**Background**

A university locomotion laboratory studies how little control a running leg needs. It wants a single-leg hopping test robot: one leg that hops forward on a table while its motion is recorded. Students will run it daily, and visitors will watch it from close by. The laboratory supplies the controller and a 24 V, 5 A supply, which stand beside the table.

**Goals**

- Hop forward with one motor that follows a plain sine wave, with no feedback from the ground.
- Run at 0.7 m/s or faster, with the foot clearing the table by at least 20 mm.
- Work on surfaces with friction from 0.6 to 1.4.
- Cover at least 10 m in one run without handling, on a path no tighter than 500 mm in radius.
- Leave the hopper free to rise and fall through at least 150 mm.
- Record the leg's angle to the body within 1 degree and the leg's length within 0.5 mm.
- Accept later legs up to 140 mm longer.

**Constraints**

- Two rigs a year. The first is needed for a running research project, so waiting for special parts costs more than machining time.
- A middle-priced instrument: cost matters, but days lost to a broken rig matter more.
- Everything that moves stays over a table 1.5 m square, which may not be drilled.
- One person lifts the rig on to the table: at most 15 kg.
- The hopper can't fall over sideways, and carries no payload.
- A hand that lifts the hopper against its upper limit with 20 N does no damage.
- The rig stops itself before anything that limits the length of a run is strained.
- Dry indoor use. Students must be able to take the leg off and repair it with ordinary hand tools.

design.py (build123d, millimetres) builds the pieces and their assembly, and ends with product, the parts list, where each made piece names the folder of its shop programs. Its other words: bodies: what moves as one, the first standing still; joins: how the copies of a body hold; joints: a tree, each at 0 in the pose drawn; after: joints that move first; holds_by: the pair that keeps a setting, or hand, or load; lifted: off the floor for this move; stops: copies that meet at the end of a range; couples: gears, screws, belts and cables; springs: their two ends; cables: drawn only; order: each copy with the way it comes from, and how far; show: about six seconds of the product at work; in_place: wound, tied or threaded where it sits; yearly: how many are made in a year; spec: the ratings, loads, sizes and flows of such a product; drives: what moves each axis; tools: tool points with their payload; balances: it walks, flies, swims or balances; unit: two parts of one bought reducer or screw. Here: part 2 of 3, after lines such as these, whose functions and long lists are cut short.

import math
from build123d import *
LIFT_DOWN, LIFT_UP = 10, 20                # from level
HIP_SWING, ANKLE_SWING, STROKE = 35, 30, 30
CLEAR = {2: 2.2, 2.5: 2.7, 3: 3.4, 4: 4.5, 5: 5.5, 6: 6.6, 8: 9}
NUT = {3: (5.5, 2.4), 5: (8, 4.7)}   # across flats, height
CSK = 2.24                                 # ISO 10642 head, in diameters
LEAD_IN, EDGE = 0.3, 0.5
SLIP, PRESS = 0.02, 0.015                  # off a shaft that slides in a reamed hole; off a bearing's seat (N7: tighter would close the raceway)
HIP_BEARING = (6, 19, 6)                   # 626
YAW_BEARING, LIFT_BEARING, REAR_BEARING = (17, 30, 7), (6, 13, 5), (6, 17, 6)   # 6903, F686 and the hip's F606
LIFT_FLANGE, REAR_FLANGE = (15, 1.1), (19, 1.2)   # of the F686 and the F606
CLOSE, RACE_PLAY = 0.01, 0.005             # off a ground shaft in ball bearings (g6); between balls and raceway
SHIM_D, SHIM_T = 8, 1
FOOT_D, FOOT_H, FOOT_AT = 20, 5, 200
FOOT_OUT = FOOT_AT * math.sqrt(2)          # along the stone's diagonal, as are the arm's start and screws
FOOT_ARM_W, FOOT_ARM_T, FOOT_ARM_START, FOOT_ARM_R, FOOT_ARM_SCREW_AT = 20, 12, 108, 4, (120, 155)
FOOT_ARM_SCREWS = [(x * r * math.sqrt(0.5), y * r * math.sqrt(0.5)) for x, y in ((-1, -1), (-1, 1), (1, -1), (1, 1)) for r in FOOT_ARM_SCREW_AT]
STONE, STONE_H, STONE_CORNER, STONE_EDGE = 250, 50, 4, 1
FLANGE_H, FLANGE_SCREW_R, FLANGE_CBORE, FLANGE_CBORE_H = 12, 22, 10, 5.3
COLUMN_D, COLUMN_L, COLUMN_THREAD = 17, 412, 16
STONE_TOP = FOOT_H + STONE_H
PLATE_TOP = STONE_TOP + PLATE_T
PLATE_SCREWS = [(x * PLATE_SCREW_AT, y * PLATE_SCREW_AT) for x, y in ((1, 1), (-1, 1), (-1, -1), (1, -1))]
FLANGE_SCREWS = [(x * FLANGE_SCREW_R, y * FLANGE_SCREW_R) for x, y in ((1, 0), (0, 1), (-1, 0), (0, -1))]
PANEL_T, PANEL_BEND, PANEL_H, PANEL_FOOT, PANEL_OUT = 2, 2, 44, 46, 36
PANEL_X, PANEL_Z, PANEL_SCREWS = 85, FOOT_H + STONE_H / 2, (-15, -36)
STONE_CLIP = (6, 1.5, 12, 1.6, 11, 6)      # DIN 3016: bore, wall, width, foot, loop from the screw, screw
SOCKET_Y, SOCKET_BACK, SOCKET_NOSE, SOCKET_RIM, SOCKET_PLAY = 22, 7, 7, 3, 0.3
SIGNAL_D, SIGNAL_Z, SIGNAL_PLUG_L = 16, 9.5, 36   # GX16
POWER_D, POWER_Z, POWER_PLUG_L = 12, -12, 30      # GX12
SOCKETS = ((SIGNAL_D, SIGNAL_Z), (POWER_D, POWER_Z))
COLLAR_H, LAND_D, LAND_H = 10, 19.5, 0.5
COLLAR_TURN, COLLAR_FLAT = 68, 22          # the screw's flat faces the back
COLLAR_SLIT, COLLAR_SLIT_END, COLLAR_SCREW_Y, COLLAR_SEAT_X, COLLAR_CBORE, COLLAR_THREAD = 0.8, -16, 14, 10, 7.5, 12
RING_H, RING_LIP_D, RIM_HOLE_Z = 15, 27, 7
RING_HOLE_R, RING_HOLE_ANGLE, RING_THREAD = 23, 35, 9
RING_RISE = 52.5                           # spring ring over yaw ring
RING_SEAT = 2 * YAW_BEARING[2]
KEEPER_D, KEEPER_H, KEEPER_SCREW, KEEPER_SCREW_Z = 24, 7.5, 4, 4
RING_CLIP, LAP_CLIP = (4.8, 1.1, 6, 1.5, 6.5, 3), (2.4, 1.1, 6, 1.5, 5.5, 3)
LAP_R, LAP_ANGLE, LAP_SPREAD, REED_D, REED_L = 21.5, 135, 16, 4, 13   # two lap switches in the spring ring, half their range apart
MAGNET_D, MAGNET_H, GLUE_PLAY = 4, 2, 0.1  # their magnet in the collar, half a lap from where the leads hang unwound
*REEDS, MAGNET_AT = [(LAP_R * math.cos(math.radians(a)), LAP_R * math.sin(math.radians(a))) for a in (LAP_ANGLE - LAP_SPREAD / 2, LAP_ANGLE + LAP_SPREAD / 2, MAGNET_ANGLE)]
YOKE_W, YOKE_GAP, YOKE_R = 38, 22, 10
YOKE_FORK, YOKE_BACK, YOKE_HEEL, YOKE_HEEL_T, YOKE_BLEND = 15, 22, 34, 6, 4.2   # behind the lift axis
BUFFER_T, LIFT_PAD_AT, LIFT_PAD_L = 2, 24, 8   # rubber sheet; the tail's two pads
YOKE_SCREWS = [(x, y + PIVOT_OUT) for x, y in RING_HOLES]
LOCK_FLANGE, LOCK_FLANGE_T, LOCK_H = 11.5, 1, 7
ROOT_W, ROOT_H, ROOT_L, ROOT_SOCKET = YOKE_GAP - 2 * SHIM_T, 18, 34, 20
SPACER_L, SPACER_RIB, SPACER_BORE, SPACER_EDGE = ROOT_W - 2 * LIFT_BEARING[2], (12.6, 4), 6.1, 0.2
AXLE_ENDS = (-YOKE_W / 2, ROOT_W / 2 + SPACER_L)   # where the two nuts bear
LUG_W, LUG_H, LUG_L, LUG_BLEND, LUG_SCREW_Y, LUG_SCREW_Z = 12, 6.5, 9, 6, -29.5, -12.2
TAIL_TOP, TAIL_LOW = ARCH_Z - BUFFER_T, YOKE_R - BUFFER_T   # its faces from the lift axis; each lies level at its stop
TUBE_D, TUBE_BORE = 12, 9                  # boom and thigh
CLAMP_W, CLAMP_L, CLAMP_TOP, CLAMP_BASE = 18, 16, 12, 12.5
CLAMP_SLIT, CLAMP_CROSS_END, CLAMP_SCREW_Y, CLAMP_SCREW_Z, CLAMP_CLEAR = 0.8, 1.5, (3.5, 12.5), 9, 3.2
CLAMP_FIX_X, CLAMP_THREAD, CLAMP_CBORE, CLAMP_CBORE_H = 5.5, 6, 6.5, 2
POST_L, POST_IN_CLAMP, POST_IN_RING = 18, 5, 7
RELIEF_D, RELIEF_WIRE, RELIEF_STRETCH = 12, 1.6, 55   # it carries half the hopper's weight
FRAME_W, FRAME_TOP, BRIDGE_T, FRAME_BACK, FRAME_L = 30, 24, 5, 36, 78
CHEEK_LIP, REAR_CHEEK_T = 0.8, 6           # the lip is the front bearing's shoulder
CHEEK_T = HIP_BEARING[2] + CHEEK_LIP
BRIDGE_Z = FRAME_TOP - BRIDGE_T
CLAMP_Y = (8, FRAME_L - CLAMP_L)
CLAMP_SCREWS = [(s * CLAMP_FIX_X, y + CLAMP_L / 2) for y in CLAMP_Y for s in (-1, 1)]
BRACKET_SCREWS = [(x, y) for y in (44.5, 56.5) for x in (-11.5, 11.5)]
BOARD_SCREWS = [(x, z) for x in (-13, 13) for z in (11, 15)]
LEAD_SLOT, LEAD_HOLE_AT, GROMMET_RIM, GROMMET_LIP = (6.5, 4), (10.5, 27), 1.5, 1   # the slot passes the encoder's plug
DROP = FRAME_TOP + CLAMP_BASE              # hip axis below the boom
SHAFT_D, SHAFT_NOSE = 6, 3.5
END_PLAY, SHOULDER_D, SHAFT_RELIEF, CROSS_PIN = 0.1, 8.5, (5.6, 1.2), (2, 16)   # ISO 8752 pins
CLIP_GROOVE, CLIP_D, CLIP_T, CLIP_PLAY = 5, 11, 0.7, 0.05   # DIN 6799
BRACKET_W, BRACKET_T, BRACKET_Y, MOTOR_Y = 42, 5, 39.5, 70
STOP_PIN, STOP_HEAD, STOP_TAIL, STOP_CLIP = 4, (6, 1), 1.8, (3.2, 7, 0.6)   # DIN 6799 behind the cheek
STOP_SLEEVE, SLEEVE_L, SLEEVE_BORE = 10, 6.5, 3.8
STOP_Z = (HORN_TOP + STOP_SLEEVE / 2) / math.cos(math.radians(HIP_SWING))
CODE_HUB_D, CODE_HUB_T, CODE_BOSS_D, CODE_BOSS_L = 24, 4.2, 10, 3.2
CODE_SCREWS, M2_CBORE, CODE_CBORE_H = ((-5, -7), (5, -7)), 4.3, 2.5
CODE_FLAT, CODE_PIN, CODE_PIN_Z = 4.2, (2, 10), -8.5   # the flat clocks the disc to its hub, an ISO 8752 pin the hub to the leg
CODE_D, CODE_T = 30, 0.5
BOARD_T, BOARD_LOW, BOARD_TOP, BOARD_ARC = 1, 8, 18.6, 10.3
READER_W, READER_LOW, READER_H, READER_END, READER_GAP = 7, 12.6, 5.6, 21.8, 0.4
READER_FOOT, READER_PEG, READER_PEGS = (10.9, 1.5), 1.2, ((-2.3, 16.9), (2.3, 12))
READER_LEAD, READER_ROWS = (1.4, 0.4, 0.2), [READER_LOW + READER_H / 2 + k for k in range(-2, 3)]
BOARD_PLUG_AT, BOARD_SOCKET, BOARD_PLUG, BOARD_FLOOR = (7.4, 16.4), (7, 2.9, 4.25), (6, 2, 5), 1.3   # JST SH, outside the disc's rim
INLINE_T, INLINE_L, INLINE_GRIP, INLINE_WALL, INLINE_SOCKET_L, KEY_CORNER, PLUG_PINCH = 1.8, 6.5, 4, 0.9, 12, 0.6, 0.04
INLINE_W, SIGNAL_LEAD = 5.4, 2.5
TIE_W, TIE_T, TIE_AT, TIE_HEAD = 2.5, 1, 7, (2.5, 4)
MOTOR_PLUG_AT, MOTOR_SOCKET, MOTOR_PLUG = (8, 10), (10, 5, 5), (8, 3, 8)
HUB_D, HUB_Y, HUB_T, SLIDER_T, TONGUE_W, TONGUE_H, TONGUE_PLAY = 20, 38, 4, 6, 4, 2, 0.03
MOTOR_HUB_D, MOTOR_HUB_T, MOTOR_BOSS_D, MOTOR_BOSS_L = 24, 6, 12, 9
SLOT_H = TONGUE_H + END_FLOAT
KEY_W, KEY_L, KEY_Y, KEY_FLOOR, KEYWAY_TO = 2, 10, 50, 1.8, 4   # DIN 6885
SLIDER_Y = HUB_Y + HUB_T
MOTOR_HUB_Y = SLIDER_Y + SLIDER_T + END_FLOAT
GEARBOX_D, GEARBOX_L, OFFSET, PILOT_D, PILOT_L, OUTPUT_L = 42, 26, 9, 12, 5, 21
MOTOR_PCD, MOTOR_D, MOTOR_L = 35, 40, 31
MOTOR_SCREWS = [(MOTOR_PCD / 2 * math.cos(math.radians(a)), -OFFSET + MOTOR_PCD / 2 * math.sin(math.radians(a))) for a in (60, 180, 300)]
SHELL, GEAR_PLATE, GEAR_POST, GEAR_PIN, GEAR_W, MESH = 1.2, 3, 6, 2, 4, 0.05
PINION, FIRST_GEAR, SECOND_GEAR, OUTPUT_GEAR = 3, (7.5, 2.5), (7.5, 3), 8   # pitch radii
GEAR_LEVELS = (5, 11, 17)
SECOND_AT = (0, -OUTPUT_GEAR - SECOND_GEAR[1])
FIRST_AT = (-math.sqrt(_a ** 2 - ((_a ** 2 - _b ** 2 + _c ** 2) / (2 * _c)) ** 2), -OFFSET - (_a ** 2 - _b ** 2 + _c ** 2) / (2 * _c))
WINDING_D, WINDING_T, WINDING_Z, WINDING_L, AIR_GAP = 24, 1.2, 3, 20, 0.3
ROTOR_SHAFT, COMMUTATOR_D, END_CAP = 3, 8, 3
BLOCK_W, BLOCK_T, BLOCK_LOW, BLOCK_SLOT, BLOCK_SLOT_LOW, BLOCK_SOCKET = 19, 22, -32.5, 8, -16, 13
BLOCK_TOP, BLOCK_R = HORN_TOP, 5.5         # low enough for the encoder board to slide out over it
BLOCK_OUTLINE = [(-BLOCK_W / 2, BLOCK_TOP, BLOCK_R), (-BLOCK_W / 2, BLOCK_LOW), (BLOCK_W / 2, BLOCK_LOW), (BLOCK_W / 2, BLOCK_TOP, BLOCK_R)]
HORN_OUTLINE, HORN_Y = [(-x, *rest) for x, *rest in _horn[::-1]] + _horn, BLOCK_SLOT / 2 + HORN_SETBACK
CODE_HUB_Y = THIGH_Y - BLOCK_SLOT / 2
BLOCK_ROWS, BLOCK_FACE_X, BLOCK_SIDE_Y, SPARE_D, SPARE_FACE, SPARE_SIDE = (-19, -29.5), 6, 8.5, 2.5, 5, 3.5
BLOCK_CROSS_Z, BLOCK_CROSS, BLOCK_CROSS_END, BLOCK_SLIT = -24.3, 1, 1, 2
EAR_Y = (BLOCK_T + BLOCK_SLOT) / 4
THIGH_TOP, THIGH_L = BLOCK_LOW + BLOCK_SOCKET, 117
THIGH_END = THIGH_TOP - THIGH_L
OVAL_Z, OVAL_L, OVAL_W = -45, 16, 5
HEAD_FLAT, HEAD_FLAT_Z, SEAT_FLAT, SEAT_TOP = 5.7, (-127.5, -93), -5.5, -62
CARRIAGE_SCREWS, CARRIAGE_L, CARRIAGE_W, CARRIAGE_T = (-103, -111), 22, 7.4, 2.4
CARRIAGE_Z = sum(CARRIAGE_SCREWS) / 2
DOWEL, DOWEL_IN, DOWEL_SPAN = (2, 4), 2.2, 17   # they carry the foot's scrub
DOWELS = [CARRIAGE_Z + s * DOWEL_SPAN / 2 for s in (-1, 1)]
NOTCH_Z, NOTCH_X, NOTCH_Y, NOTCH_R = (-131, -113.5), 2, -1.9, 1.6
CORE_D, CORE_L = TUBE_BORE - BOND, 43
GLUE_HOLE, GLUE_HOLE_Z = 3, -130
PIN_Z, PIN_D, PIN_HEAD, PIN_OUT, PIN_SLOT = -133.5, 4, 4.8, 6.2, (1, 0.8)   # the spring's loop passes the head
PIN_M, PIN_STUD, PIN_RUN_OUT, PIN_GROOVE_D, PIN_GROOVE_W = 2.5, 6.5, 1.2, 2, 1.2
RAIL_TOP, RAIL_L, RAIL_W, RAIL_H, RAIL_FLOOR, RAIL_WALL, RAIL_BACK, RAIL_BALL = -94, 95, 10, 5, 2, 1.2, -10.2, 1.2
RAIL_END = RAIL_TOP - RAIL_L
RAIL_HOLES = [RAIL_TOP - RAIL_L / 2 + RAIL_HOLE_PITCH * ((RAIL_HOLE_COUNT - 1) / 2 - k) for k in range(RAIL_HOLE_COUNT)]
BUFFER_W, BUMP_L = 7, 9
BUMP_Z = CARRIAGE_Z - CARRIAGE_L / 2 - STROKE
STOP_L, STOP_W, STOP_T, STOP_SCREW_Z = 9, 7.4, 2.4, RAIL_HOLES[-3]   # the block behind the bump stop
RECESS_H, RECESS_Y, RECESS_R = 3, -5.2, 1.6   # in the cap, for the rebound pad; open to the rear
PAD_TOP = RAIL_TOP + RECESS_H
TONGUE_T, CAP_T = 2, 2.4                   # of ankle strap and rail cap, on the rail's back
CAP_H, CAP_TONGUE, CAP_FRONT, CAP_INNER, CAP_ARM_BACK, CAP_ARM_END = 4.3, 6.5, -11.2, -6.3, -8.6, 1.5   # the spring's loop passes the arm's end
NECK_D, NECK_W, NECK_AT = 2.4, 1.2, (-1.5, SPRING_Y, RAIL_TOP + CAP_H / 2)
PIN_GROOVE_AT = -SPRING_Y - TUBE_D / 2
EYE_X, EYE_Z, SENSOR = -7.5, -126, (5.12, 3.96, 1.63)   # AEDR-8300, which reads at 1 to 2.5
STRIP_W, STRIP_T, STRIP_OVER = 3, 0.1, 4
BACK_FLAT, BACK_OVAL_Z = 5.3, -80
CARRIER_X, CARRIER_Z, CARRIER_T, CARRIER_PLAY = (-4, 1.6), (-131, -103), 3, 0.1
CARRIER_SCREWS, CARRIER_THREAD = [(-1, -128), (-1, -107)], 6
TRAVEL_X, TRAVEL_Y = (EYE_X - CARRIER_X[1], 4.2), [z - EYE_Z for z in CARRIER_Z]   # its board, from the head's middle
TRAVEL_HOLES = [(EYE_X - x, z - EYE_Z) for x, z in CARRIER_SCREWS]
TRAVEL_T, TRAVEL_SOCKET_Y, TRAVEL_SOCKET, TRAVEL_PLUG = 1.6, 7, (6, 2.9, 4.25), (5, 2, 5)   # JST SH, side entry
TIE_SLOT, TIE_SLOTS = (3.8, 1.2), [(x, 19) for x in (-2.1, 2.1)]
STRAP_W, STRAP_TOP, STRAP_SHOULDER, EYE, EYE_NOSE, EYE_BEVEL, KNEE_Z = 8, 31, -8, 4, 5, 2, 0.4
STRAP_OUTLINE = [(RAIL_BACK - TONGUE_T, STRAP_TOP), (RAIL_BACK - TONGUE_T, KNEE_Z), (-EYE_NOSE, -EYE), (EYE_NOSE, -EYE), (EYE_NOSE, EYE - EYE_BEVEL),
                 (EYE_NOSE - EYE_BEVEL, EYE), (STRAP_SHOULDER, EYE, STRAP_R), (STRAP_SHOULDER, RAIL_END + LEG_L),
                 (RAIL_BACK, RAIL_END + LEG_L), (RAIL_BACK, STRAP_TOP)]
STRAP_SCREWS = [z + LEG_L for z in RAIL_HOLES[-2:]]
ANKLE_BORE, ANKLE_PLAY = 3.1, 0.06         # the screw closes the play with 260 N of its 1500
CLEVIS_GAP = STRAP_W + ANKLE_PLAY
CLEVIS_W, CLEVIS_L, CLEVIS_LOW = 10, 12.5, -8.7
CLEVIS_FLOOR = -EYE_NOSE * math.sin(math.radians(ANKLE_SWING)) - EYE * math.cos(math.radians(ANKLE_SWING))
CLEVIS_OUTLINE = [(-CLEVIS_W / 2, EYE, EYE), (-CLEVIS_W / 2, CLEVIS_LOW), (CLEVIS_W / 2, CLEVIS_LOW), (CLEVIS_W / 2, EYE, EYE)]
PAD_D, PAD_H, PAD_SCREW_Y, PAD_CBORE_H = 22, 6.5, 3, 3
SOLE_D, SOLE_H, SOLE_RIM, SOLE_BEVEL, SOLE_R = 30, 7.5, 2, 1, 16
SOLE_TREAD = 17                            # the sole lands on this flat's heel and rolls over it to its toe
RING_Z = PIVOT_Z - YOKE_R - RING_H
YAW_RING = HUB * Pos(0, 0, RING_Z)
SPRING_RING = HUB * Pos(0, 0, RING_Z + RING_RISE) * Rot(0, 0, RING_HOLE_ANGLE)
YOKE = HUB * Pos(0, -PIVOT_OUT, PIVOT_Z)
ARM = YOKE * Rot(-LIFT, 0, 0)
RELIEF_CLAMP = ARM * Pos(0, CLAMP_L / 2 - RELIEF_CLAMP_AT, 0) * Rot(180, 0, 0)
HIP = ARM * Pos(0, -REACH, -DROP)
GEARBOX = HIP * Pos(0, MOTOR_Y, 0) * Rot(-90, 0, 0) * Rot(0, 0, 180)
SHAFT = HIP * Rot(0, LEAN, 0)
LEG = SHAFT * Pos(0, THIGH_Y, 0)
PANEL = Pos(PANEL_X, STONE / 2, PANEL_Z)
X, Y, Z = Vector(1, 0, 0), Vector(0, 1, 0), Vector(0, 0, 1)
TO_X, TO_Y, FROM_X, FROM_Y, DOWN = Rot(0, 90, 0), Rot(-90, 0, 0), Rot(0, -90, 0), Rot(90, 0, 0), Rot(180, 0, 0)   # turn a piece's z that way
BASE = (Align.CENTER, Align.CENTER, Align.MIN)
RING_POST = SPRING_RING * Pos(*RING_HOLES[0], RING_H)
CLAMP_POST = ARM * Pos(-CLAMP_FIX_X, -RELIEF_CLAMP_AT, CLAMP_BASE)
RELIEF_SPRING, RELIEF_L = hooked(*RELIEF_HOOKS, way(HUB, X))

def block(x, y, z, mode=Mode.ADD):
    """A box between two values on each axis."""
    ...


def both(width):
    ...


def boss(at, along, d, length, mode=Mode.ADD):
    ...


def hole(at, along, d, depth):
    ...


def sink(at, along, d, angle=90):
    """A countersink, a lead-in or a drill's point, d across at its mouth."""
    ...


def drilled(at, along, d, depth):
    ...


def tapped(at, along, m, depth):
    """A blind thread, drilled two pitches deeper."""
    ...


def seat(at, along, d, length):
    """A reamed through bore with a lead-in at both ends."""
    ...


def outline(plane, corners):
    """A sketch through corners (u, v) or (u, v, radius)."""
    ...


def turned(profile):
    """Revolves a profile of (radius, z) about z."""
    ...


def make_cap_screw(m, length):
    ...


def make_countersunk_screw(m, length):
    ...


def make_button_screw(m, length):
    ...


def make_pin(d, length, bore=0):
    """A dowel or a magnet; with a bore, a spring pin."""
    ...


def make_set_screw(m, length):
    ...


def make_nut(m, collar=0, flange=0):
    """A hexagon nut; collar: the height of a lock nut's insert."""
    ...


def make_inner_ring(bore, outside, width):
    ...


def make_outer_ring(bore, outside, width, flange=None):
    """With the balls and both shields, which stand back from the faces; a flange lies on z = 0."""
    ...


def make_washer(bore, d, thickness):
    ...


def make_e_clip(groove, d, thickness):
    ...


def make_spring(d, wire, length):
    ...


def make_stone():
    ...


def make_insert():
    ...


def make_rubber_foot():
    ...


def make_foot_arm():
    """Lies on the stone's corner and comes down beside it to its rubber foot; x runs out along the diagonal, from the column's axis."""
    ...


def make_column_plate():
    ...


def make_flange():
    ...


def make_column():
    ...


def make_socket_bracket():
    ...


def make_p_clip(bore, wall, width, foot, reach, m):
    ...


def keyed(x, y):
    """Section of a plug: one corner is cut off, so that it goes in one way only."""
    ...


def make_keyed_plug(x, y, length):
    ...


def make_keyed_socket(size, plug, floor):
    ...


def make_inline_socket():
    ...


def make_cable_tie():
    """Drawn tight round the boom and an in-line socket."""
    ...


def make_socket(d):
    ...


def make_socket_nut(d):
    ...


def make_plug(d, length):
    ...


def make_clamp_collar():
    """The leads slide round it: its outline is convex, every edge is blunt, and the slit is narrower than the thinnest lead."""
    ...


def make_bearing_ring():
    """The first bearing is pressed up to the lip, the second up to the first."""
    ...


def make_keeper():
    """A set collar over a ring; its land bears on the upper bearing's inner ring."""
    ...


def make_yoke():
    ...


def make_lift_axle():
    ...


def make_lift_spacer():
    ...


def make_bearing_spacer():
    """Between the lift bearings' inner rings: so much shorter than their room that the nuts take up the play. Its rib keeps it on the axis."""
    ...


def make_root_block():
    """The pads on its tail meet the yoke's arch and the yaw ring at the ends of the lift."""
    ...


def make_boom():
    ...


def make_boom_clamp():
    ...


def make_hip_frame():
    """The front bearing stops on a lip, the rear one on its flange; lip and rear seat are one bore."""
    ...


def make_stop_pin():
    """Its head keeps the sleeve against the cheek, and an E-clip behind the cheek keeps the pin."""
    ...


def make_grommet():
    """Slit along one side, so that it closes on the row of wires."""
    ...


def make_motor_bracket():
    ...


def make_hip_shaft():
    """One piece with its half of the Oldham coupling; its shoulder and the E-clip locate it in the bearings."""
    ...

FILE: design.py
def make_code_hub():
    top = CODE_HUB_T + CODE_BOSS_L
    with BuildPart() as hub:
        turned([(SHAFT_D / 2 + LEAD_IN, 0), (CODE_HUB_D / 2 - LEAD_IN, 0), (CODE_HUB_D / 2, LEAD_IN), (CODE_HUB_D / 2, CODE_HUB_T), (CODE_BOSS_D / 2, CODE_HUB_T),
                (CODE_BOSS_D / 2, top - LEAD_IN), (CODE_BOSS_D / 2 - LEAD_IN, top), (SHAFT_D / 2 + LEAD_IN, top), (SHAFT_D / 2, top - LEAD_IN), (SHAFT_D / 2, LEAD_IN)])
        block(both(CODE_BOSS_D), (-CODE_BOSS_D, -CODE_FLAT), (CODE_HUB_T, top), Mode.SUBTRACT)
        hole((0, -CODE_PIN_Z, 0), Z, CODE_PIN[0], CODE_HUB_T)
        for x, z in CODE_SCREWS:
            hole((x, -z, 0), Z, 2, CODE_HUB_T)
    return hub.part


def make_code_disc():
    """Its index lies over the middle of the bore's flat."""
    with BuildPart() as disc:
        with BuildSketch():
            Circle(CODE_D / 2)
            Circle(CODE_BOSS_D / 2 + SLIP, mode=Mode.SUBTRACT)
            with Locations((0, -CODE_FLAT)):
                Rectangle(CODE_BOSS_D, CODE_BOSS_D / 2, align=(Align.CENTER, Align.MAX))
        extrude(amount=CODE_T)
    return disc.part


def make_encoder_board():
    with BuildPart() as board:
        with BuildSketch():
            with Locations((0, BOARD_LOW)):
                Rectangle(FRAME_W, BOARD_TOP - BOARD_LOW, align=(Align.CENTER, Align.MIN))
            Circle(BOARD_ARC, mode=Mode.SUBTRACT)
            with Locations(*BOARD_SCREWS):
                Circle(CLEAR[2] / 2, mode=Mode.SUBTRACT)
            with Locations(*READER_PEGS):
                Circle(READER_PEG / 2, mode=Mode.SUBTRACT)
        extrude(amount=BOARD_T)
    return board.part


def make_encoder_reader():
    """A fork over the code disc's rim. Two pegs locate its foot on the board, and its five leads lie open to the soldering iron."""
    base = CHEEK_T + BOARD_T
    disc = CODE_HUB_Y + CODE_HUB_T - base
    with BuildPart() as reader:
        block(both(READER_W), (READER_LOW, READER_LOW + READER_H), (0, READER_END - base))
        block(both(READER_W), (READER_LOW, CODE_D / 2 + READER_GAP), (disc - READER_GAP, disc + CODE_T + READER_GAP), Mode.SUBTRACT)
        block(both(READER_W), (READER_FOOT[0], READER_LOW), (0, READER_FOOT[1]))
        for x, y in READER_PEGS:
            boss((x, y, 0), -Z, READER_PEG - 2 * SLIP, 0.9 * BOARD_T)
        for y in READER_ROWS:
            block((READER_W / 2, READER_W / 2 + READER_LEAD[0]), (y - READER_LEAD[1] / 2, y + READER_LEAD[1] / 2), (0, READER_LEAD[2]))
    return reader.part


def make_coupling_slider():
    with BuildPart() as slider:
        Cylinder(HUB_D / 2, SLIDER_T, align=BASE)
        block(both(HUB_D), both(TONGUE_W), (0, SLOT_H), Mode.SUBTRACT)
        block(both(TONGUE_W), both(HUB_D), (SLIDER_T - SLOT_H, SLIDER_T), Mode.SUBTRACT)
    return slider.part


def make_motor_hub():
    top = MOTOR_HUB_T + MOTOR_BOSS_L
    with BuildPart() as hub:
        turned([(SHAFT_D / 2, -TONGUE_H), (HUB_D / 2, -TONGUE_H), (HUB_D / 2, 0), (MOTOR_HUB_D / 2 - LEAD_IN, 0), (MOTOR_HUB_D / 2, LEAD_IN),
                (MOTOR_HUB_D / 2, MOTOR_HUB_T - LEAD_IN), (MOTOR_HUB_D / 2 - LEAD_IN, MOTOR_HUB_T), (MOTOR_BOSS_D / 2, MOTOR_HUB_T), (MOTOR_BOSS_D / 2, top - LEAD_IN),
                (MOTOR_BOSS_D / 2 - LEAD_IN, top), (SHAFT_D / 2 + LEAD_IN, top), (SHAFT_D / 2, top - LEAD_IN)])
        for side in (-1, 1):
            block((side * (TONGUE_W - TONGUE_PLAY) / 2, side * HUB_D / 2), both(HUB_D), (-TONGUE_H, 0), Mode.SUBTRACT)
        block((0, KEYWAY_TO), both(KEY_W), (0, top), Mode.SUBTRACT)
        hole((0, 0, MOTOR_HUB_T / 2), X, 3, MOTOR_HUB_D / 2)
    return hub.part


def make_key():
    with BuildPart() as key:
        with BuildSketch(Plane.YZ):
            SlotOverall(KEY_L, KEY_W, rotation=90)
        extrude(amount=KEY_W)
    return key.part


# ---------------------------------------------------------------- gearmotor; its gears are drawn at their pitch circles
def make_gearbox_case():
    """A shell between two plates on three posts, with the output's bush and the cluster gears' pins."""
    room = GEARBOX_L - 2 * GEAR_PLATE
    with BuildPart() as case:
        boss((0, -OFFSET, 0), Z, GEARBOX_D, GEARBOX_L)
        hole((0, -OFFSET, GEAR_PLATE), Z, GEARBOX_D - 2 * SHELL, room)
        boss((0, 0, 0), -Z, PILOT_D - 2 * SLIP, PILOT_L)
        for x, y in MOTOR_SCREWS:
            boss((-x, y, GEAR_PLATE), Z, GEAR_POST - EDGE, room)
            hole((-x, y, 0), Z, 4, 2 * GEAR_PLATE + 1)
        boss((*FIRST_AT, GEAR_PLATE), Z, GEAR_PIN, room)
        boss((*SECOND_AT, GEAR_PLATE), Z, GEAR_PIN, GEAR_LEVELS[1] + GEAR_W - GEAR_PLATE + 1)
        for at, low, high in ((FIRST_AT, GEAR_LEVELS[1], GEAR_LEVELS[2] + GEAR_W), (SECOND_AT, GEAR_LEVELS[0], GEAR_LEVELS[1] + GEAR_W)):
            boss((*at, GEAR_PLATE), Z, 1.5 * GEAR_PIN, low - GEAR_PLATE - MESH)
            boss((*at, high + MESH), Z, 1.5 * GEAR_PIN, 1)
        hole((0, 0, -PILOT_L), Z, SHAFT_D + 2 * SLIP, PILOT_L + GEAR_PLATE)
        hole((0, -OFFSET, GEARBOX_L), -Z, 2 * PINION + 2, GEAR_PLATE)
    return case.part


def make_output_gear():
    with BuildPart() as output:
        boss((0, 0, -OUTPUT_L), Z, SHAFT_D - CLOSE, OUTPUT_L + GEAR_LEVELS[0])
        boss((0, 0, -PILOT_L - MESH), -Z, SHIM_D, CLIP_T)
        boss((0, 0, GEAR_PLATE + MESH), Z, SHIM_D, GEAR_W)
        boss((0, 0, GEAR_LEVELS[0]), Z, 2 * OUTPUT_GEAR - MESH, GEAR_W)
        with BuildSketch(Plane.YZ.offset(KEY_FLOOR)):
            with Locations((0, KEY_Y + KEY_L / 2 - MOTOR_Y)):
                SlotOverall(KEY_L, KEY_W, rotation=90)
        extrude(amount=KEY_W, mode=Mode.SUBTRACT)
    return output.part


def make_cluster_gear(wheel, pinion):
    step = GEAR_LEVELS[1] - GEAR_LEVELS[0]
    with BuildPart() as gear:
        Cylinder(pinion - MESH / 2, step, align=BASE)
        boss((0, 0, step), Z, 2 * wheel - MESH, GEAR_W)
        hole((0, 0, 0), Z, GEAR_PIN + MESH, step + GEAR_W)
    return gear.part


def make_motor_can():
    """Steel can with the return ring, the NdFeB magnet that stands inside the winding, and the end cap with brushes and a keyed socket."""
    cap, magnet_end = MOTOR_L - END_CAP, WINDING_Z + WINDING_L - WINDING_T - 2 * AIR_GAP
    with BuildPart() as can:
        turned([(0, 0), (MOTOR_D / 2, 0), (MOTOR_D / 2, cap - 1), (MOTOR_D / 2 - EDGE, cap - EDGE), (MOTOR_D / 2, cap),
                (MOTOR_D / 2, MOTOR_L, 1), (5, MOTOR_L), (5, MOTOR_L + END_CAP, 1), (0, MOTOR_L + END_CAP)])
        hole((0, 0, SHELL), Z, WINDING_D + 2 * AIR_GAP, cap - SHELL)
        hole((0, 0, SHELL), Z, MOTOR_D - 2 * SHELL, WINDING_Z - SHELL)
        hole((0, 0, magnet_end), Z, MOTOR_D - 2 * SHELL, cap - magnet_end)
        boss((0, 0, SHELL), Z, COMMUTATOR_D, WINDING_Z)
        boss((0, 0, WINDING_Z), Z, WINDING_D - 2 * WINDING_T - 2 * AIR_GAP, magnet_end - WINDING_Z)
        for side in (-1, 1):
            block((side * (COMMUTATOR_D / 2 + MESH), side * WINDING_D / 3), both(3), (WINDING_Z + WINDING_L + 1, cap))
        hole((0, 0, 0), Z, ROTOR_SHAFT + 2 * SLIP, MOTOR_L + 1)
        with Locations((-MOTOR_PLUG_AT[0], MOTOR_PLUG_AT[1], MOTOR_L)):
            Box(*MOTOR_SOCKET, align=BASE)
        extrude(outline(Plane((-MOTOR_PLUG_AT[0], MOTOR_PLUG_AT[1], MOTOR_L)), keyed(MOTOR_PLUG[0] - PLUG_PINCH, MOTOR_PLUG[1] - PLUG_PINCH)), MOTOR_SOCKET[2], dir=Z, mode=Mode.SUBTRACT)
    return can.part


def make_motor_rotor():
    """An ironless bell of winding on the commutator's disc."""
    pinion, disc = GEAR_LEVELS[2] - GEARBOX_L, WINDING_Z + WINDING_L
    with BuildPart() as rotor:
        boss((0, 0, WINDING_Z), Z, WINDING_D, WINDING_L)
        hole((0, 0, WINDING_Z), Z, WINDING_D - 2 * WINDING_T, WINDING_L - WINDING_T)
        boss((0, 0, pinion), Z, ROTOR_SHAFT, MOTOR_L - pinion)
        boss((0, 0, pinion), Z, 2 * PINION - MESH, GEAR_W)
        boss((0, 0, disc - WINDING_T), -Z, 2 * ROTOR_SHAFT, 2 * AIR_GAP - MESH)
        boss((0, 0, disc), Z, COMMUTATOR_D, MOTOR_L - END_CAP - MESH - disc)
    return rotor.part


# ---------------------------------------------------------------- leg
def make_leg_block():
    with BuildPart() as leg:
        extrude(outline(Plane.XZ, BLOCK_OUTLINE), BLOCK_T / 2, both=True)
        extrude(outline(Plane.XZ.offset(-HORN_Y), HORN_OUTLINE), BLOCK_T / 2 - HORN_Y, dir=Y)   # the horns stand on the rear ear only
        block(both(BLOCK_W), both(BLOCK_SLOT), (BLOCK_SLOT_LOW, BLOCK_TOP), Mode.SUBTRACT)
        seat((0, -BLOCK_T / 2, 0), Y, SHAFT_D, BLOCK_T)
        drilled((0, 0, BLOCK_LOW), Z, TUBE_D - 0.3, BLOCK_SOCKET + EDGE)
        hole((0, 0, BLOCK_LOW), Z, TUBE_D, BLOCK_SOCKET)
        sink((0, 0, BLOCK_LOW), Z, TUBE_D + 2 * LEAD_IN)
        for y in (-EAR_Y, EAR_Y):
            hole((-BLOCK_W / 2, y, 0), X, CROSS_PIN[0], BLOCK_W)
        for x, z in CODE_SCREWS:
            hole((x, -BLOCK_T / 2, z), Y, CLEAR[2], BLOCK_T / 2)
            hole((x, -BLOCK_T / 2, z), Y, M2_CBORE, CODE_CBORE_H)
        hole((0, -BLOCK_T / 2, CODE_PIN_Z), Y, CODE_PIN[0], BLOCK_T / 2)
        for side in (-1, 1):   # spare holes for springs and markers
            for z in BLOCK_ROWS:
                drilled((side * BLOCK_FACE_X, -BLOCK_T / 2, z), Y, SPARE_D, SPARE_FACE)
                drilled((side * BLOCK_W / 2, -BLOCK_SIDE_Y, z), -X * side, SPARE_D, SPARE_SIDE + EDGE)
            drilled((side * BLOCK_W / 2, BLOCK_SIDE_Y, BLOCK_ROWS[0]), -X * side, SPARE_D, SPARE_SIDE + EDGE)
        hole((0, BLOCK_SIDE_Y, BLOCK_ROWS[1]), X, CLEAR[2.5], BLOCK_W / 2)
        hole((0, BLOCK_SIDE_Y, BLOCK_ROWS[1]), -X, 2.5, BLOCK_W / 2)
        block(both(BLOCK_W), (BLOCK_CROSS_END, BLOCK_T / 2), (BLOCK_CROSS_Z - BLOCK_CROSS / 2, BLOCK_CROSS_Z + BLOCK_CROSS / 2), Mode.SUBTRACT)
        extrude(outline(Plane.XZ, [(-BLOCK_SLIT / 2, BLOCK_LOW), (BLOCK_SLIT / 2, BLOCK_LOW), (BLOCK_SLIT / 2, BLOCK_CROSS_Z + BLOCK_SLIT / 2, BLOCK_SLIT / 2),
                                   (-BLOCK_SLIT / 2, BLOCK_CROSS_Z + BLOCK_SLIT / 2, BLOCK_SLIT / 2)]), BLOCK_T / 2, dir=Y, mode=Mode.SUBTRACT)
    return leg.part


def notch_outline(leave=0):
    """The window in the thigh, where the black core lies open, as (y, z, radius)."""
    return [(-TUBE_D / 2, NOTCH_Z[0] + leave), (NOTCH_Y - leave, NOTCH_Z[0] + leave, NOTCH_R), (NOTCH_Y - leave, NOTCH_Z[1] - leave, NOTCH_R), (-TUBE_D / 2, NOTCH_Z[1] - leave)]


def make_thigh():
    with BuildPart() as thigh:
        with Locations((0, 0, THIGH_END)):
            Cylinder((TUBE_D - SLIP) / 2, THIGH_L, align=BASE)
        chamfer(thigh.edges().filter_by(GeomType.CIRCLE), LEAD_IN)
        hole((0, 0, THIGH_END), Z, TUBE_BORE, THIGH_L)
        with BuildSketch(Plane.YZ):
            with Locations((0, OVAL_Z)):
                SlotOverall(OVAL_L, OVAL_W, rotation=90)
        extrude(amount=TUBE_D / 2, mode=Mode.SUBTRACT)
        with BuildSketch(Plane.XZ):   # the travel sensor's lead goes in above the core
            with Locations((0, BACK_OVAL_Z)):
                SlotOverall(OVAL_L, OVAL_W, rotation=90)
        extrude(amount=-TUBE_D / 2, mode=Mode.SUBTRACT)
        block(both(TUBE_D), (BACK_FLAT, TUBE_D), (CARRIER_Z[0] - CARRIER_PLAY, CARRIER_Z[1] + CARRIER_PLAY), Mode.SUBTRACT)   # seat of the sensor's carrier
        for x, z in CARRIER_SCREWS:
            hole((x, 0, z), Y, CLEAR[2], TUBE_D / 2)
        block((HEAD_FLAT, TUBE_D), both(TUBE_D), HEAD_FLAT_Z, Mode.SUBTRACT)
        block((-TUBE_D, SEAT_FLAT), both(TUBE_D), (THIGH_END, SEAT_TOP), Mode.SUBTRACT)   # seat of the carriage and way of the rebound pad
        extrude(outline(Plane.YZ.offset(NOTCH_X), notch_outline()), TUBE_D, dir=-X, mode=Mode.SUBTRACT)
        for z in CARRIAGE_SCREWS:
            hole((TUBE_D / 2, 0, z), -X, CLEAR[2], TUBE_D)
        for z in DOWELS:
            hole((0, 0, z), -X, DOWEL[0], TUBE_D / 2)
        hole((0, 0, PIN_Z), -Y, CLEAR[PIN_M], TUBE_D / 2)
        hole((0, 0, GLUE_HOLE_Z), X, GLUE_HOLE, TUBE_D / 2)
    return thigh.part


def make_thigh_core():
    """Fills the tube where screws clamp across it; they line it up while the epoxy sets."""
    with BuildPart() as core_bar:
        boss((0, 0, THIGH_END), Z, CORE_D, CORE_L)
        chamfer(core_bar.edges().filter_by(GeomType.CIRCLE), LEAD_IN)
        for z in (*CARRIAGE_SCREWS, *DOWELS):
            hole((CORE_D / 2, 0, z), -X, CLEAR[2], CORE_D)
        for x, z in CARRIER_SCREWS:
            tapped((x, CORE_D / 2, z), -Y, 2, CARRIER_THREAD)
        hole((0, -CORE_D / 2, PIN_Z), Y, PIN_M, CORE_D)
    return core_bar.part


def make_spring_pin():
    """Its shoulder is screwed against the thigh; the spring's loop goes over the head, and its pull keeps it in the groove."""
    r, head, low, high = PIN_D / 2, PIN_HEAD / 2, PIN_GROOVE_AT - PIN_GROOVE_W / 2, PIN_GROOVE_AT + PIN_GROOVE_W / 2
    with BuildPart() as pin:
        turned([(0, -PIN_STUD), (PIN_M / 2 - LEAD_IN, -PIN_STUD), (PIN_M / 2, LEAD_IN - PIN_STUD), (PIN_M / 2, 0), (r, 0), (r, low), (PIN_GROOVE_D / 2, low),
                (PIN_GROOVE_D / 2, high), (head, high), (head, PIN_OUT - LEAD_IN), (head - LEAD_IN, PIN_OUT), (0, PIN_OUT)])
        block(both(PIN_HEAD), both(PIN_SLOT[0]), (PIN_OUT - PIN_SLOT[1], PIN_OUT), Mode.SUBTRACT)
    return pin.part


def make_travel_sensor():
    """A surface-mounted head under its board. It reads the strip over the whole stroke, and gives touch-down, travel and lift-off."""
    with BuildPart() as sensor:
        Box(*SENSOR, align=(Align.CENTER, Align.CENTER, Align.MAX))
    return sensor.part


def make_travel_board():
    with BuildPart() as board:
        with BuildSketch():
            with Locations((TRAVEL_X[0], TRAVEL_Y[0])):
                Rectangle(TRAVEL_X[1] - TRAVEL_X[0], TRAVEL_Y[1] - TRAVEL_Y[0], align=Align.MIN)
            with Locations(*TRAVEL_HOLES):
                Circle(CLEAR[2] / 2, mode=Mode.SUBTRACT)
            with Locations(*TIE_SLOTS):
                SlotOverall(*TIE_SLOT, rotation=90, mode=Mode.SUBTRACT)
        extrude(amount=TRAVEL_T)
    return board.part


def make_sensor_carrier():
    """Lies between the shoulders of the thigh's flat, and sets the head's gap."""
    with BuildPart() as carrier:
        block(CARRIER_X, (BACK_FLAT, BACK_FLAT + CARRIER_T), CARRIER_Z)
        for x, z in CARRIER_SCREWS:
            seat((x, BACK_FLAT, z), Y, CLEAR[2], CARRIER_T)
    return carrier.part


def make_board_tie():
    """Drawn tight through the board's two slots and over the lead."""
    side, top = TIE_SLOTS[1][0] - TIE_T / 2, TRAVEL_T + SIGNAL_LEAD - END_PLAY

    def loop(t):
        return [(-side - t, -t), (side + t, -t), (side + t, top + t, SIGNAL_LEAD / 2 + t), (-side - t, top + t, SIGNAL_LEAD / 2 + t)]

    with BuildPart() as tie:
        extrude(outline(Plane.XZ, loop(TIE_T)), TIE_W / 2, both=True)
        extrude(outline(Plane.XZ, loop(0)), TIE_W / 2, both=True, mode=Mode.SUBTRACT)
        block(both(TIE_HEAD[1]), both(TIE_W + 2 * EDGE), (top + TIE_T / 2, top + TIE_HEAD[0]))
    return tie.part


def make_code_strip():
    with BuildPart() as strip:
        block((EYE_X - STRIP_W / 2, EYE_X + STRIP_W / 2), (0, STRIP_T), (EYE_Z - STROKE - STRIP_OVER, EYE_Z + STRIP_OVER))
    return strip.part


def make_rail():
    floor = RAIL_BACK + RAIL_FLOOR
    with BuildPart() as rail:
        with BuildSketch(Plane.XY.offset(RAIL_END)):
            add(outline(Plane.XY, [(RAIL_BACK, -RAIL_W / 2, 1), (RAIL_BACK + RAIL_H, -RAIL_W / 2, EDGE), (RAIL_BACK + RAIL_H, RAIL_WALL - RAIL_W / 2), (floor, RAIL_WALL - RAIL_W / 2),
                                   (floor, RAIL_W / 2 - RAIL_WALL), (RAIL_BACK + RAIL_H, RAIL_W / 2 - RAIL_WALL), (RAIL_BACK + RAIL_H, RAIL_W / 2, EDGE), (RAIL_BACK, RAIL_W / 2, 1)]))
            with Locations(*[(SEAT_FLAT - CARRIAGE_T / 2, y) for y in both(CARRIAGE_W)]):
                Circle(RAIL_BALL / 2 + SLIP, mode=Mode.SUBTRACT)
        extrude(amount=RAIL_L)
        for z in RAIL_HOLES:
            hole((RAIL_BACK, 0, z), X, 2, RAIL_FLOOR)
    return rail.part


def make_carriage():
    with BuildPart() as carriage:
        block((SEAT_FLAT - CARRIAGE_T, SEAT_FLAT), both(CARRIAGE_W), (CARRIAGE_Z - CARRIAGE_L / 2, CARRIAGE_Z + CARRIAGE_L / 2))
        for y in both(CARRIAGE_W):   # the two rows of balls
            boss((SEAT_FLAT - CARRIAGE_T / 2, y, CARRIAGE_Z - CARRIAGE_L / 2), Z, RAIL_BALL, CARRIAGE_L)
        for z in CARRIAGE_SCREWS:
            hole((SEAT_FLAT, 0, z), -X, 2, CARRIAGE_T)
        for z in DOWELS:
            hole((SEAT_FLAT, 0, z), -X, DOWEL[0], CARRIAGE_T)
    return carriage.part


def make_buffer(length, width):
    with BuildPart() as buffer:
        Box(length, width, BUFFER_T, align=(Align.MIN, Align.CENTER, Align.MIN))
    return buffer.part


def make_stop_block():
    """Backs the bump stop. A screw holds it on the rail's floor, and the rail's walls keep it square."""
    with BuildPart() as stop:
        block((0, STOP_T), both(STOP_W), (BUMP_Z - BUMP_L - STOP_L, BUMP_Z - BUMP_L))
        hole((0, 0, STOP_SCREW_Z), X, CLEAR[2], STOP_T)
        sink((STOP_T, 0, STOP_SCREW_Z), -X, CSK * 2)
    return stop.part

def make_rail_cap():
    back, top, floor = RAIL_BACK - CAP_T, RAIL_TOP + CAP_H, RAIL_BACK + RAIL_FLOOR
    recess = [(RECESS_Y, RAIL_TOP), (RAIL_W / 2, RAIL_TOP), (RAIL_W / 2, PAD_TOP), (RECESS_Y, PAD_TOP, RECESS_R)]
    with BuildPart() as cap:
        block((back, CAP_INNER), (CAP_FRONT, RAIL_W / 2), (RAIL_TOP, top))
        block((back, RAIL_BACK), (CAP_FRONT, RAIL_W / 2), (RAIL_TOP - CAP_TONGUE, top))
        block((back, CAP_ARM_END), (CAP_FRONT, CAP_ARM_BACK), (RAIL_TOP, top))
        block((NECK_AT[0] - NECK_W / 2, NECK_AT[0] + NECK_W / 2), (CAP_FRONT, CAP_ARM_BACK), (RAIL_TOP, top), Mode.SUBTRACT)
        boss(Vector(NECK_AT) - X * NECK_W / 2, X, NECK_D, NECK_W)   # the spring's loop hangs here
        extrude(outline(Plane.YZ.offset(floor), recess), CAP_INNER - floor, dir=X, mode=Mode.SUBTRACT)   # the rebound pad's seat
        hole((back, 0, RAIL_HOLES[0]), X, CLEAR[2], CAP_T)
        sink((back, 0, RAIL_HOLES[0]), X, CSK * 2)
    return cap.part


def make_ankle_strap():
    """The rail's end stands on its shoulder. The corners under its eye meet the clevis at the ends of the ankle's setting."""
    with BuildPart() as strap:
        extrude(outline(Plane.XZ, STRAP_OUTLINE), STRAP_W / 2, both=True)
        seat((0, -STRAP_W / 2, 0), Y, ANKLE_BORE, STRAP_W)
        for z in STRAP_SCREWS:
            hole((RAIL_BACK - TONGUE_T, 0, z), X, CLEAR[2], TONGUE_T)
            sink((RAIL_BACK - TONGUE_T, 0, z), X, CSK * 2)
    return strap.part


def make_clevis():
    """The ankle screw draws its ears on to the strap's eye, and so locks the foot at the angle that was set."""
    with BuildPart() as clevis:
        extrude(outline(Plane.XZ, CLEVIS_OUTLINE), CLEVIS_L / 2, both=True)
        block(both(CLEVIS_W), both(CLEVIS_GAP), (CLEVIS_FLOOR, EYE), Mode.SUBTRACT)
        mouth = [(s * (CLEVIS_GAP / 2 + y), EYE - z) for s, y, z in ((-1, EDGE, 0), (-1, 0, EDGE), (1, 0, EDGE), (1, EDGE, 0))]
        extrude(outline(Plane.YZ, mouth), CLEVIS_W / 2, both=True, mode=Mode.SUBTRACT)   # lead-in
        hole((0, -CLEVIS_L / 2, 0), Y, ANKLE_BORE, CLEVIS_L)
        for y in (-PAD_SCREW_Y, PAD_SCREW_Y):
            hole((0, y, CLEVIS_LOW), Z, 2, CLEVIS_FLOOR - CLEVIS_LOW)
    return clevis.part


def make_foot_disc():
    with BuildPart() as disc:
        Cylinder(PAD_D / 2, PAD_H, align=BASE)
        chamfer(disc.edges().filter_by(GeomType.CIRCLE), LEAD_IN)
        for y in (-PAD_SCREW_Y, PAD_SCREW_Y):
            hole((0, y, 0), Z, CLEAR[2], PAD_H)
            hole((0, y, 0), Z, M2_CBORE, PAD_CBORE_H)
    return disc.part


def make_sole():
    with BuildPart() as sole:
        with BuildSketch(Plane.XZ):
            with BuildLine():
                Polyline((SOLE_D / 2, -SOLE_RIM), (SOLE_D / 2, -SOLE_BEVEL), (SOLE_D / 2 - 2 * SOLE_BEVEL, 0), (0, 0), (0, -SOLE_H), (SOLE_TREAD / 2, -SOLE_H))
                RadiusArc((SOLE_TREAD / 2, -SOLE_H), (SOLE_D / 2, -SOLE_RIM), -SOLE_R)
            make_face()
        revolve(axis=Axis.Z)
    return sole.part


# ---------------------------------------------------------------- assembly
FOOT_ARMS = [Pos(0, 0, STONE_TOP) * Rot(0, 0, angle) for angle in (-135, 135, -45, 45)]
RINGS = (YAW_RING, SPRING_RING)
YAW_SEATS = [ring * Pos(0, 0, z) for ring in RINGS for z in (0, YAW_BEARING[2])]
KEEPERS = [ring * Pos(0, 0, RING_SEAT) for ring in RINGS]
COLLARS = [Rot(0, 0, COLLAR_TURN) * Pos(0, 0, z - COLLAR_H - LAND_H) for z in (RING_Z, RING_Z + RING_RISE)]
LIFT_SEATS = [YOKE * Pos(x, 0, 0) * turn for x, turn in zip(both(ROOT_W), (TO_X, FROM_X))]
LIFT_PADS = [ARM * Rot(-LIFT_DOWN, 0, 0) * Pos(0, LIFT_PAD_AT, TAIL_TOP) * Rot(0, 0, 90), ARM * Rot(LIFT_UP, 0, 0) * Pos(0, LIFT_PAD_AT, -YOKE_R) * Rot(0, 0, 90)]
FRONT_SEAT, REAR_SEAT = HIP * TO_Y, HIP * Pos(0, FRAME_BACK + REAR_FLANGE[1], 0) * FROM_Y
HIP_CLAMPS = [HIP * Pos(0, y, DROP) for y in CLAMP_Y]
BOARD = HIP * Pos(0, CHEEK_T, 0) * TO_Y * Rot(0, 0, 180)
SOCKET, POWER_SOCKET = (PANEL * Pos(0, SOCKET_Y, z) * TO_X for _, z in SOCKETS)
P_CLIP = PANEL * Pos(PANEL_SCREWS[1], PANEL_T, 0)
HUB_CLIP, REED_CLIP = (SPRING_RING * Rot(0, 0, angle) * Pos(0, -RING_HOLE_R, RING_H) * TO_Y * Rot(0, 0, 180) for angle in (RING_HOLE_ANGLE, 180))
STOP = HIP * Pos(0, FRAME_BACK, STOP_Z) * FROM_Y
BOARD_J1 = BOARD * Pos(-BOARD_PLUG_AT[0], BOARD_PLUG_AT[1], BOARD_T)
TIES = [HIP * Pos(0, y, DROP) * Rot(0, -angle, 0) * FROM_Y for y, angle in ((54, 0), (208, -142))]   # encoder's and travel sensor's; z points to the hip
INLINE = [tie * Pos((TUBE_D - SLIP + INLINE_T) / 2 + INLINE_WALL, 0, 0) for tie in TIES]
FAR_PLUG, FAR_POWER_PLUG = (Pos(275, y, (d + SOCKET_RIM) / 2) * FROM_X for y, d in ((-45, SIGNAL_D), (-26, POWER_D)))
CHANNEL = LEG * Pos(RAIL_BACK + RAIL_FLOOR, 0, 0)
TRAVEL = LEG * Pos(EYE_X, BACK_FLAT + CARRIER_T, EYE_Z) * TO_Y * Rot(0, 0, 180)
TRAVEL_J1 = TRAVEL * Pos(0, TRAVEL_SOCKET_Y, TRAVEL_T + TRAVEL_SOCKET[1] / 2) * TO_Y

if __name__ == "__main__":
    rubber_foot, insert, clamp_collar, bearing_ring, keeper, boom_clamp = (
        make_rubber_foot(), make_insert(), make_clamp_collar(), make_bearing_ring(), make_keeper(), make_boom_clamp())
    assembly = Compound(children=[
        Pos(0, 0, FOOT_H) * make_stone(),  # Stone-1
        *[place * make_foot_arm() for place in FOOT_ARMS],  # Foot arm
        *[Pos(x, y, STONE_TOP + FOOT_ARM_T) * make_countersunk_screw(6, 25) for x, y in FOOT_ARM_SCREWS],  # Arm screw
        *[place * Pos(FOOT_OUT, 0, -STONE_H) * rubber_foot for place in FOOT_ARMS],  # Rubber foot
        *[Pos(x, y, STONE_TOP) * insert for x, y in PLATE_SCREWS],  # Stone insert
        *[PANEL * Pos(x, 0, 0) * TO_Y * insert for x in PANEL_SCREWS],  # Stone insert
        *[Pos(x, y, STONE_TOP) * insert for x, y in FOOT_ARM_SCREWS],  # Stone insert
        Pos(0, 0, STONE_TOP) * make_column_plate(),  # Column plate-1
        *[Pos(x, y, PLATE_TOP) * make_countersunk_screw(6, 20) for x, y in PLATE_SCREWS],  # Plate screw
        Pos(0, 0, PLATE_TOP) * make_flange(),  # Flange-1
        *[Pos(x, y, PLATE_TOP + FLANGE_H - FLANGE_CBORE_H) * make_cap_screw(5, 12) for x, y in FLANGE_SCREWS],  # Flange screw
        Pos(0, 0, PLATE_TOP) * make_column(),  # Column-1
        Pos(0, 0, STONE_TOP) * DOWN * make_countersunk_screw(8, 20),  # Column screw-1
        PANEL * make_socket_bracket(),  # Socket bracket-1
        P_CLIP * make_p_clip(*STONE_CLIP),  # P-clip-1
        *[PANEL * Pos(x, PANEL_T + y, 0) * TO_Y * make_cap_screw(6, 10) for x, y in zip(PANEL_SCREWS, (0, STONE_CLIP[3]))],  # Socket bracket screw
        SOCKET * make_socket(SIGNAL_D),  # Socket-1
        SOCKET * Pos(0, 0, -PANEL_T) * DOWN * make_socket_nut(SIGNAL_D),  # Socket nut-1
        *[place * make_plug(SIGNAL_D, SIGNAL_PLUG_L) for place in (SOCKET * Pos(0, 0, 3), FAR_PLUG)],  # Plug
        POWER_SOCKET * make_socket(POWER_D),  # Power socket-1
        POWER_SOCKET * Pos(0, 0, -PANEL_T) * DOWN * make_socket_nut(POWER_D),  # Power socket nut-1
        *[place * make_plug(POWER_D, POWER_PLUG_L) for place in (POWER_SOCKET * Pos(0, 0, 3), FAR_POWER_PLUG)],  # Power plug

        *[place * clamp_collar for place in COLLARS],  # Clamp collar
        *[place * Pos(COLLAR_SEAT_X, COLLAR_SCREW_Y, COLLAR_H / 2) * TO_X * make_cap_screw(4, 20) for place in COLLARS],  # Collar screw
        YAW_RING * bearing_ring,  # Yaw ring-1
        SPRING_RING * bearing_ring,  # Spring ring-1
        *[place * make_inner_ring(*YAW_BEARING) for place in YAW_SEATS],  # Yaw bearing inner
        *[place * make_outer_ring(*YAW_BEARING) for place in YAW_SEATS],  # Yaw bearing outer
        *[place * keeper for place in KEEPERS],  # Keeper
        *[place * Pos(0, (COLUMN_D - CLOSE) / 2 + 4, KEEPER_SCREW_Z) * TO_Y * make_set_screw(KEEPER_SCREW, 4) for place in KEEPERS],  # Keeper screw
        *[SPRING_RING * Pos(x, y, RING_H - REED_L) * make_pin(REED_D, REED_L) for x, y in REEDS],  # Lap switch
        COLLARS[1] * Pos(*MAGNET_AT, COLLAR_H - MAGNET_H) * make_pin(MAGNET_D, MAGNET_H),  # Lap magnet-1
        HUB_CLIP * make_p_clip(*RING_CLIP),  # Hub clip-1
        REED_CLIP * make_p_clip(*LAP_CLIP),  # Lap clip-1
        *[place * Pos(0, RING_CLIP[3], 0) * TO_Y * make_cap_screw(3, 8) for place in (HUB_CLIP, REED_CLIP)],  # Hub clip screw

        YOKE * make_yoke(),  # Yoke-1
        *[YOKE * Pos(x, y, YOKE_HEEL_T - YOKE_R) * make_cap_screw(3, 12) for x, y in YOKE_SCREWS],  # Yoke screw
        YOKE * Pos(sum(AXLE_ENDS) / 2, 0, 0) * TO_X * make_lift_axle(),  # Lift axle-1
        *[YOKE * Pos(x, 0, 0) * turn * make_nut(5, collar=LOCK_H - NUT[5][1], flange=LOCK_FLANGE) for x, turn in zip(AXLE_ENDS, (FROM_X, TO_X))],  # Axle nut
        YOKE * FROM_X * Pos(0, 0, ROOT_W / 2) * make_washer(SPACER_BORE, SHIM_D, SHIM_T),  # Shim-1
        *[place * make_inner_ring(*LIFT_BEARING) for place in LIFT_SEATS],  # Lift bearing inner
        *[place * make_outer_ring(*LIFT_BEARING, LIFT_FLANGE) for place in LIFT_SEATS],  # Lift bearing outer
        LIFT_SEATS[0] * Pos(0, 0, LIFT_BEARING[2] + SLIP / 2) * make_bearing_spacer(),  # Bearing spacer-1
        YOKE * Pos(ROOT_W / 2, 0, 0) * TO_X * make_lift_spacer(),  # Lift spacer-1
        ARM * make_root_block(),  # Root block-1
        *[place * make_buffer(LIFT_PAD_L, LUG_W) for place in LIFT_PADS],  # Lift pad
        ARM * Pos(LUG_W / 2, LUG_SCREW_Y, LUG_SCREW_Z) * TO_X * make_cap_screw(3, 12),  # Root screw-1
        ARM * Pos(0, ROOT_SOCKET - ROOT_L, 0) * FROM_Y * make_boom(),  # Boom-1
        *[place * boom_clamp for place in HIP_CLAMPS],  # Boom clamp
        RELIEF_CLAMP * boom_clamp,  # Spring clamp-1
        *[place * Pos(CLAMP_W / 2, CLAMP_SCREW_Y[k], CLAMP_SCREW_Z) * TO_X * make_cap_screw(3, 16) for place, k in zip((*HIP_CLAMPS, RELIEF_CLAMP), (0, 1, 0))],  # Pinch screw
        *[post * Pos(0, 0, POST_L - depth) * make_cap_screw(3, POST_L) for post, depth in ((CLAMP_POST, POST_IN_CLAMP), (RING_POST, POST_IN_RING))],  # Spring post
        *[post * make_nut(3) for post in (CLAMP_POST, RING_POST)],  # Post nut
        RELIEF_SPRING * make_spring(RELIEF_D, RELIEF_WIRE, RELIEF_L),  # Relief spring-1

        HIP * make_hip_frame(),  # Hip frame-1
        *[HIP * Pos(x, y, BRIDGE_Z + CLAMP_CBORE_H) * DOWN * make_button_screw(3, 8) for x, y in CLAMP_SCREWS],  # Clamp screw
        HIP * Pos(*LEAD_HOLE_AT, BRIDGE_Z - GROMMET_LIP) * make_grommet(),  # Grommet-1
        FRONT_SEAT * make_inner_ring(*HIP_BEARING),  # Hip bearing inner-1
        FRONT_SEAT * make_outer_ring(*HIP_BEARING),  # Hip bearing outer-1
        REAR_SEAT * make_inner_ring(*REAR_BEARING),  # Rear bearing inner-1
        REAR_SEAT * make_outer_ring(*REAR_BEARING, REAR_FLANGE),  # Rear bearing outer-1
        STOP * make_stop_pin(),  # Stop pin-1
        STOP * Pos(0, 0, REAR_CHEEK_T) * make_washer(SLEEVE_BORE, STOP_SLEEVE, SLEEVE_L),  # Stop sleeve-1
        STOP * DOWN * make_e_clip(*STOP_CLIP),  # Stop clip-1
        SHAFT * TO_Y * make_hip_shaft(),  # Hip shaft-1
        HIP * FROM_Y * Rot(0, 0, 160) * make_e_clip(CLIP_GROOVE, CLIP_D, CLIP_T),  # E-clip-1
        *[LEG * Pos(-CROSS_PIN[1] / 2, y, 0) * TO_X * make_pin(*CROSS_PIN, 1.2) for y in (-EAR_Y, EAR_Y)],  # Cross pin
        BOARD * make_encoder_board(),  # Encoder board-1
        BOARD * Pos(0, 0, BOARD_T) * make_encoder_reader(),  # Encoder reader-1
        BOARD_J1 * make_keyed_socket(BOARD_SOCKET, BOARD_PLUG, BOARD_FLOOR),  # Board socket-1
        BOARD_J1 * Pos(0, 0, BOARD_FLOOR) * make_keyed_plug(*BOARD_PLUG),  # Board plug-1
        INLINE[0] * make_inline_socket(),  # Encoder socket-1
        INLINE[0] * Pos(0, 0, INLINE_SOCKET_L - INLINE_GRIP) * make_keyed_plug(INLINE_T, INLINE_W, INLINE_L),  # Encoder plug-1
        TIES[0] * Pos(0, 0, TIE_AT) * make_cable_tie(),  # Encoder tie-1
        INLINE[1] * make_inline_socket(),  # Sensor socket-1
        INLINE[1] * Pos(0, 0, INLINE_SOCKET_L - INLINE_GRIP) * make_keyed_plug(INLINE_T, INLINE_W, INLINE_L),  # Sensor plug-1
        TIES[1] * Pos(0, 0, TIE_AT) * make_cable_tie(),  # Sensor tie-1
        *[HIP * Pos(x, CHEEK_T + BOARD_T, z) * TO_Y * make_cap_screw(2, 8) for x, z in BOARD_SCREWS],  # Board screw
        SHAFT * Pos(0, CODE_HUB_Y, 0) * TO_Y * make_code_hub(),  # Code hub-1
        SHAFT * Pos(0, CODE_HUB_Y + CODE_HUB_T, 0) * TO_Y * make_code_disc(),  # Code disc-1
        *[LEG * Pos(x, CODE_CBORE_H - BLOCK_T / 2, z) * FROM_Y * make_cap_screw(2, 8) for x, z in CODE_SCREWS],  # Code hub screw
        LEG * Pos(0, -BLOCK_T / 2, CODE_PIN_Z) * TO_Y * make_pin(*CODE_PIN, 1.2),  # Code hub pin-1
        SHAFT * Pos(0, SLIDER_Y, 0) * TO_Y * make_coupling_slider(),  # Coupling slider-1
        SHAFT * Pos(0, MOTOR_HUB_Y, 0) * TO_Y * make_motor_hub(),  # Motor hub-1
        SHAFT * Pos(KEY_FLOOR, KEY_Y + KEY_L / 2, 0) * TO_Y * make_key(),  # Key-1
        SHAFT * Pos(KEY_FLOOR + KEY_W + 6, MOTOR_HUB_Y + MOTOR_HUB_T / 2, 0) * TO_X * make_set_screw(3, 6),  # Set screw-1
        HIP * make_motor_bracket(),  # Motor bracket-1
        *[HIP * Pos(x, y, FRAME_TOP) * make_cap_screw(3, 10) for x, y in BRACKET_SCREWS],  # Bracket screw
        *[HIP * Pos(x, MOTOR_Y - BRACKET_T, z) * FROM_Y * make_cap_screw(4, 10) for x, z in MOTOR_SCREWS],  # Motor screw
        GEARBOX * make_gearbox_case(),  # Gearbox case-1
        SHAFT * Pos(0, MOTOR_Y, 0) * TO_Y * make_output_gear(),  # Output gear-1
        GEARBOX * Pos(*SECOND_AT, GEAR_LEVELS[0]) * make_cluster_gear(*SECOND_GEAR),  # Second gear-1
        GEARBOX * Pos(*FIRST_AT, GEAR_LEVELS[1]) * make_cluster_gear(*FIRST_GEAR),  # First gear-1
        GEARBOX * Pos(0, -OFFSET, GEARBOX_L) * make_motor_can(),  # Motor can-1
        GEARBOX * Pos(0, -OFFSET, GEARBOX_L) * make_motor_rotor(),  # Motor rotor-1
        GEARBOX * Pos(-MOTOR_PLUG_AT[0], MOTOR_PLUG_AT[1] - OFFSET, GEARBOX_L + MOTOR_L) * make_keyed_plug(*MOTOR_PLUG),  # Motor plug-1

        LEG * make_leg_block(),  # Leg block-1
        LEG * Pos(BLOCK_W / 2, BLOCK_SIDE_Y, BLOCK_ROWS[1]) * TO_X * make_cap_screw(2.5, 16),  # Thigh screw-1
        LEG * make_thigh(),  # Thigh-1
        LEG * make_thigh_core(),  # Thigh core-1
        LEG * make_sensor_carrier(),  # Sensor carrier-1
        TRAVEL * make_travel_board(),  # Travel board-1
        TRAVEL * make_travel_sensor(),  # Travel sensor-1
        TRAVEL_J1 * make_keyed_socket(TRAVEL_SOCKET, TRAVEL_PLUG, BOARD_FLOOR),  # Travel socket-1
        TRAVEL_J1 * Pos(0, 0, BOARD_FLOOR) * make_keyed_plug(*TRAVEL_PLUG),  # Travel plug-1
        TRAVEL * Pos(0, TIE_SLOTS[0][1], 0) * make_board_tie(),  # Travel tie-1
        *[TRAVEL * Pos(x, y, TRAVEL_T) * make_cap_screw(2, 10) for x, y in TRAVEL_HOLES],  # Carrier screw
        LEG * make_carriage(),  # Carriage-1
        *[LEG * Pos(SEAT_FLAT - DOWEL_IN, 0, z) * TO_X * make_pin(*DOWEL) for z in DOWELS],  # Carriage dowel
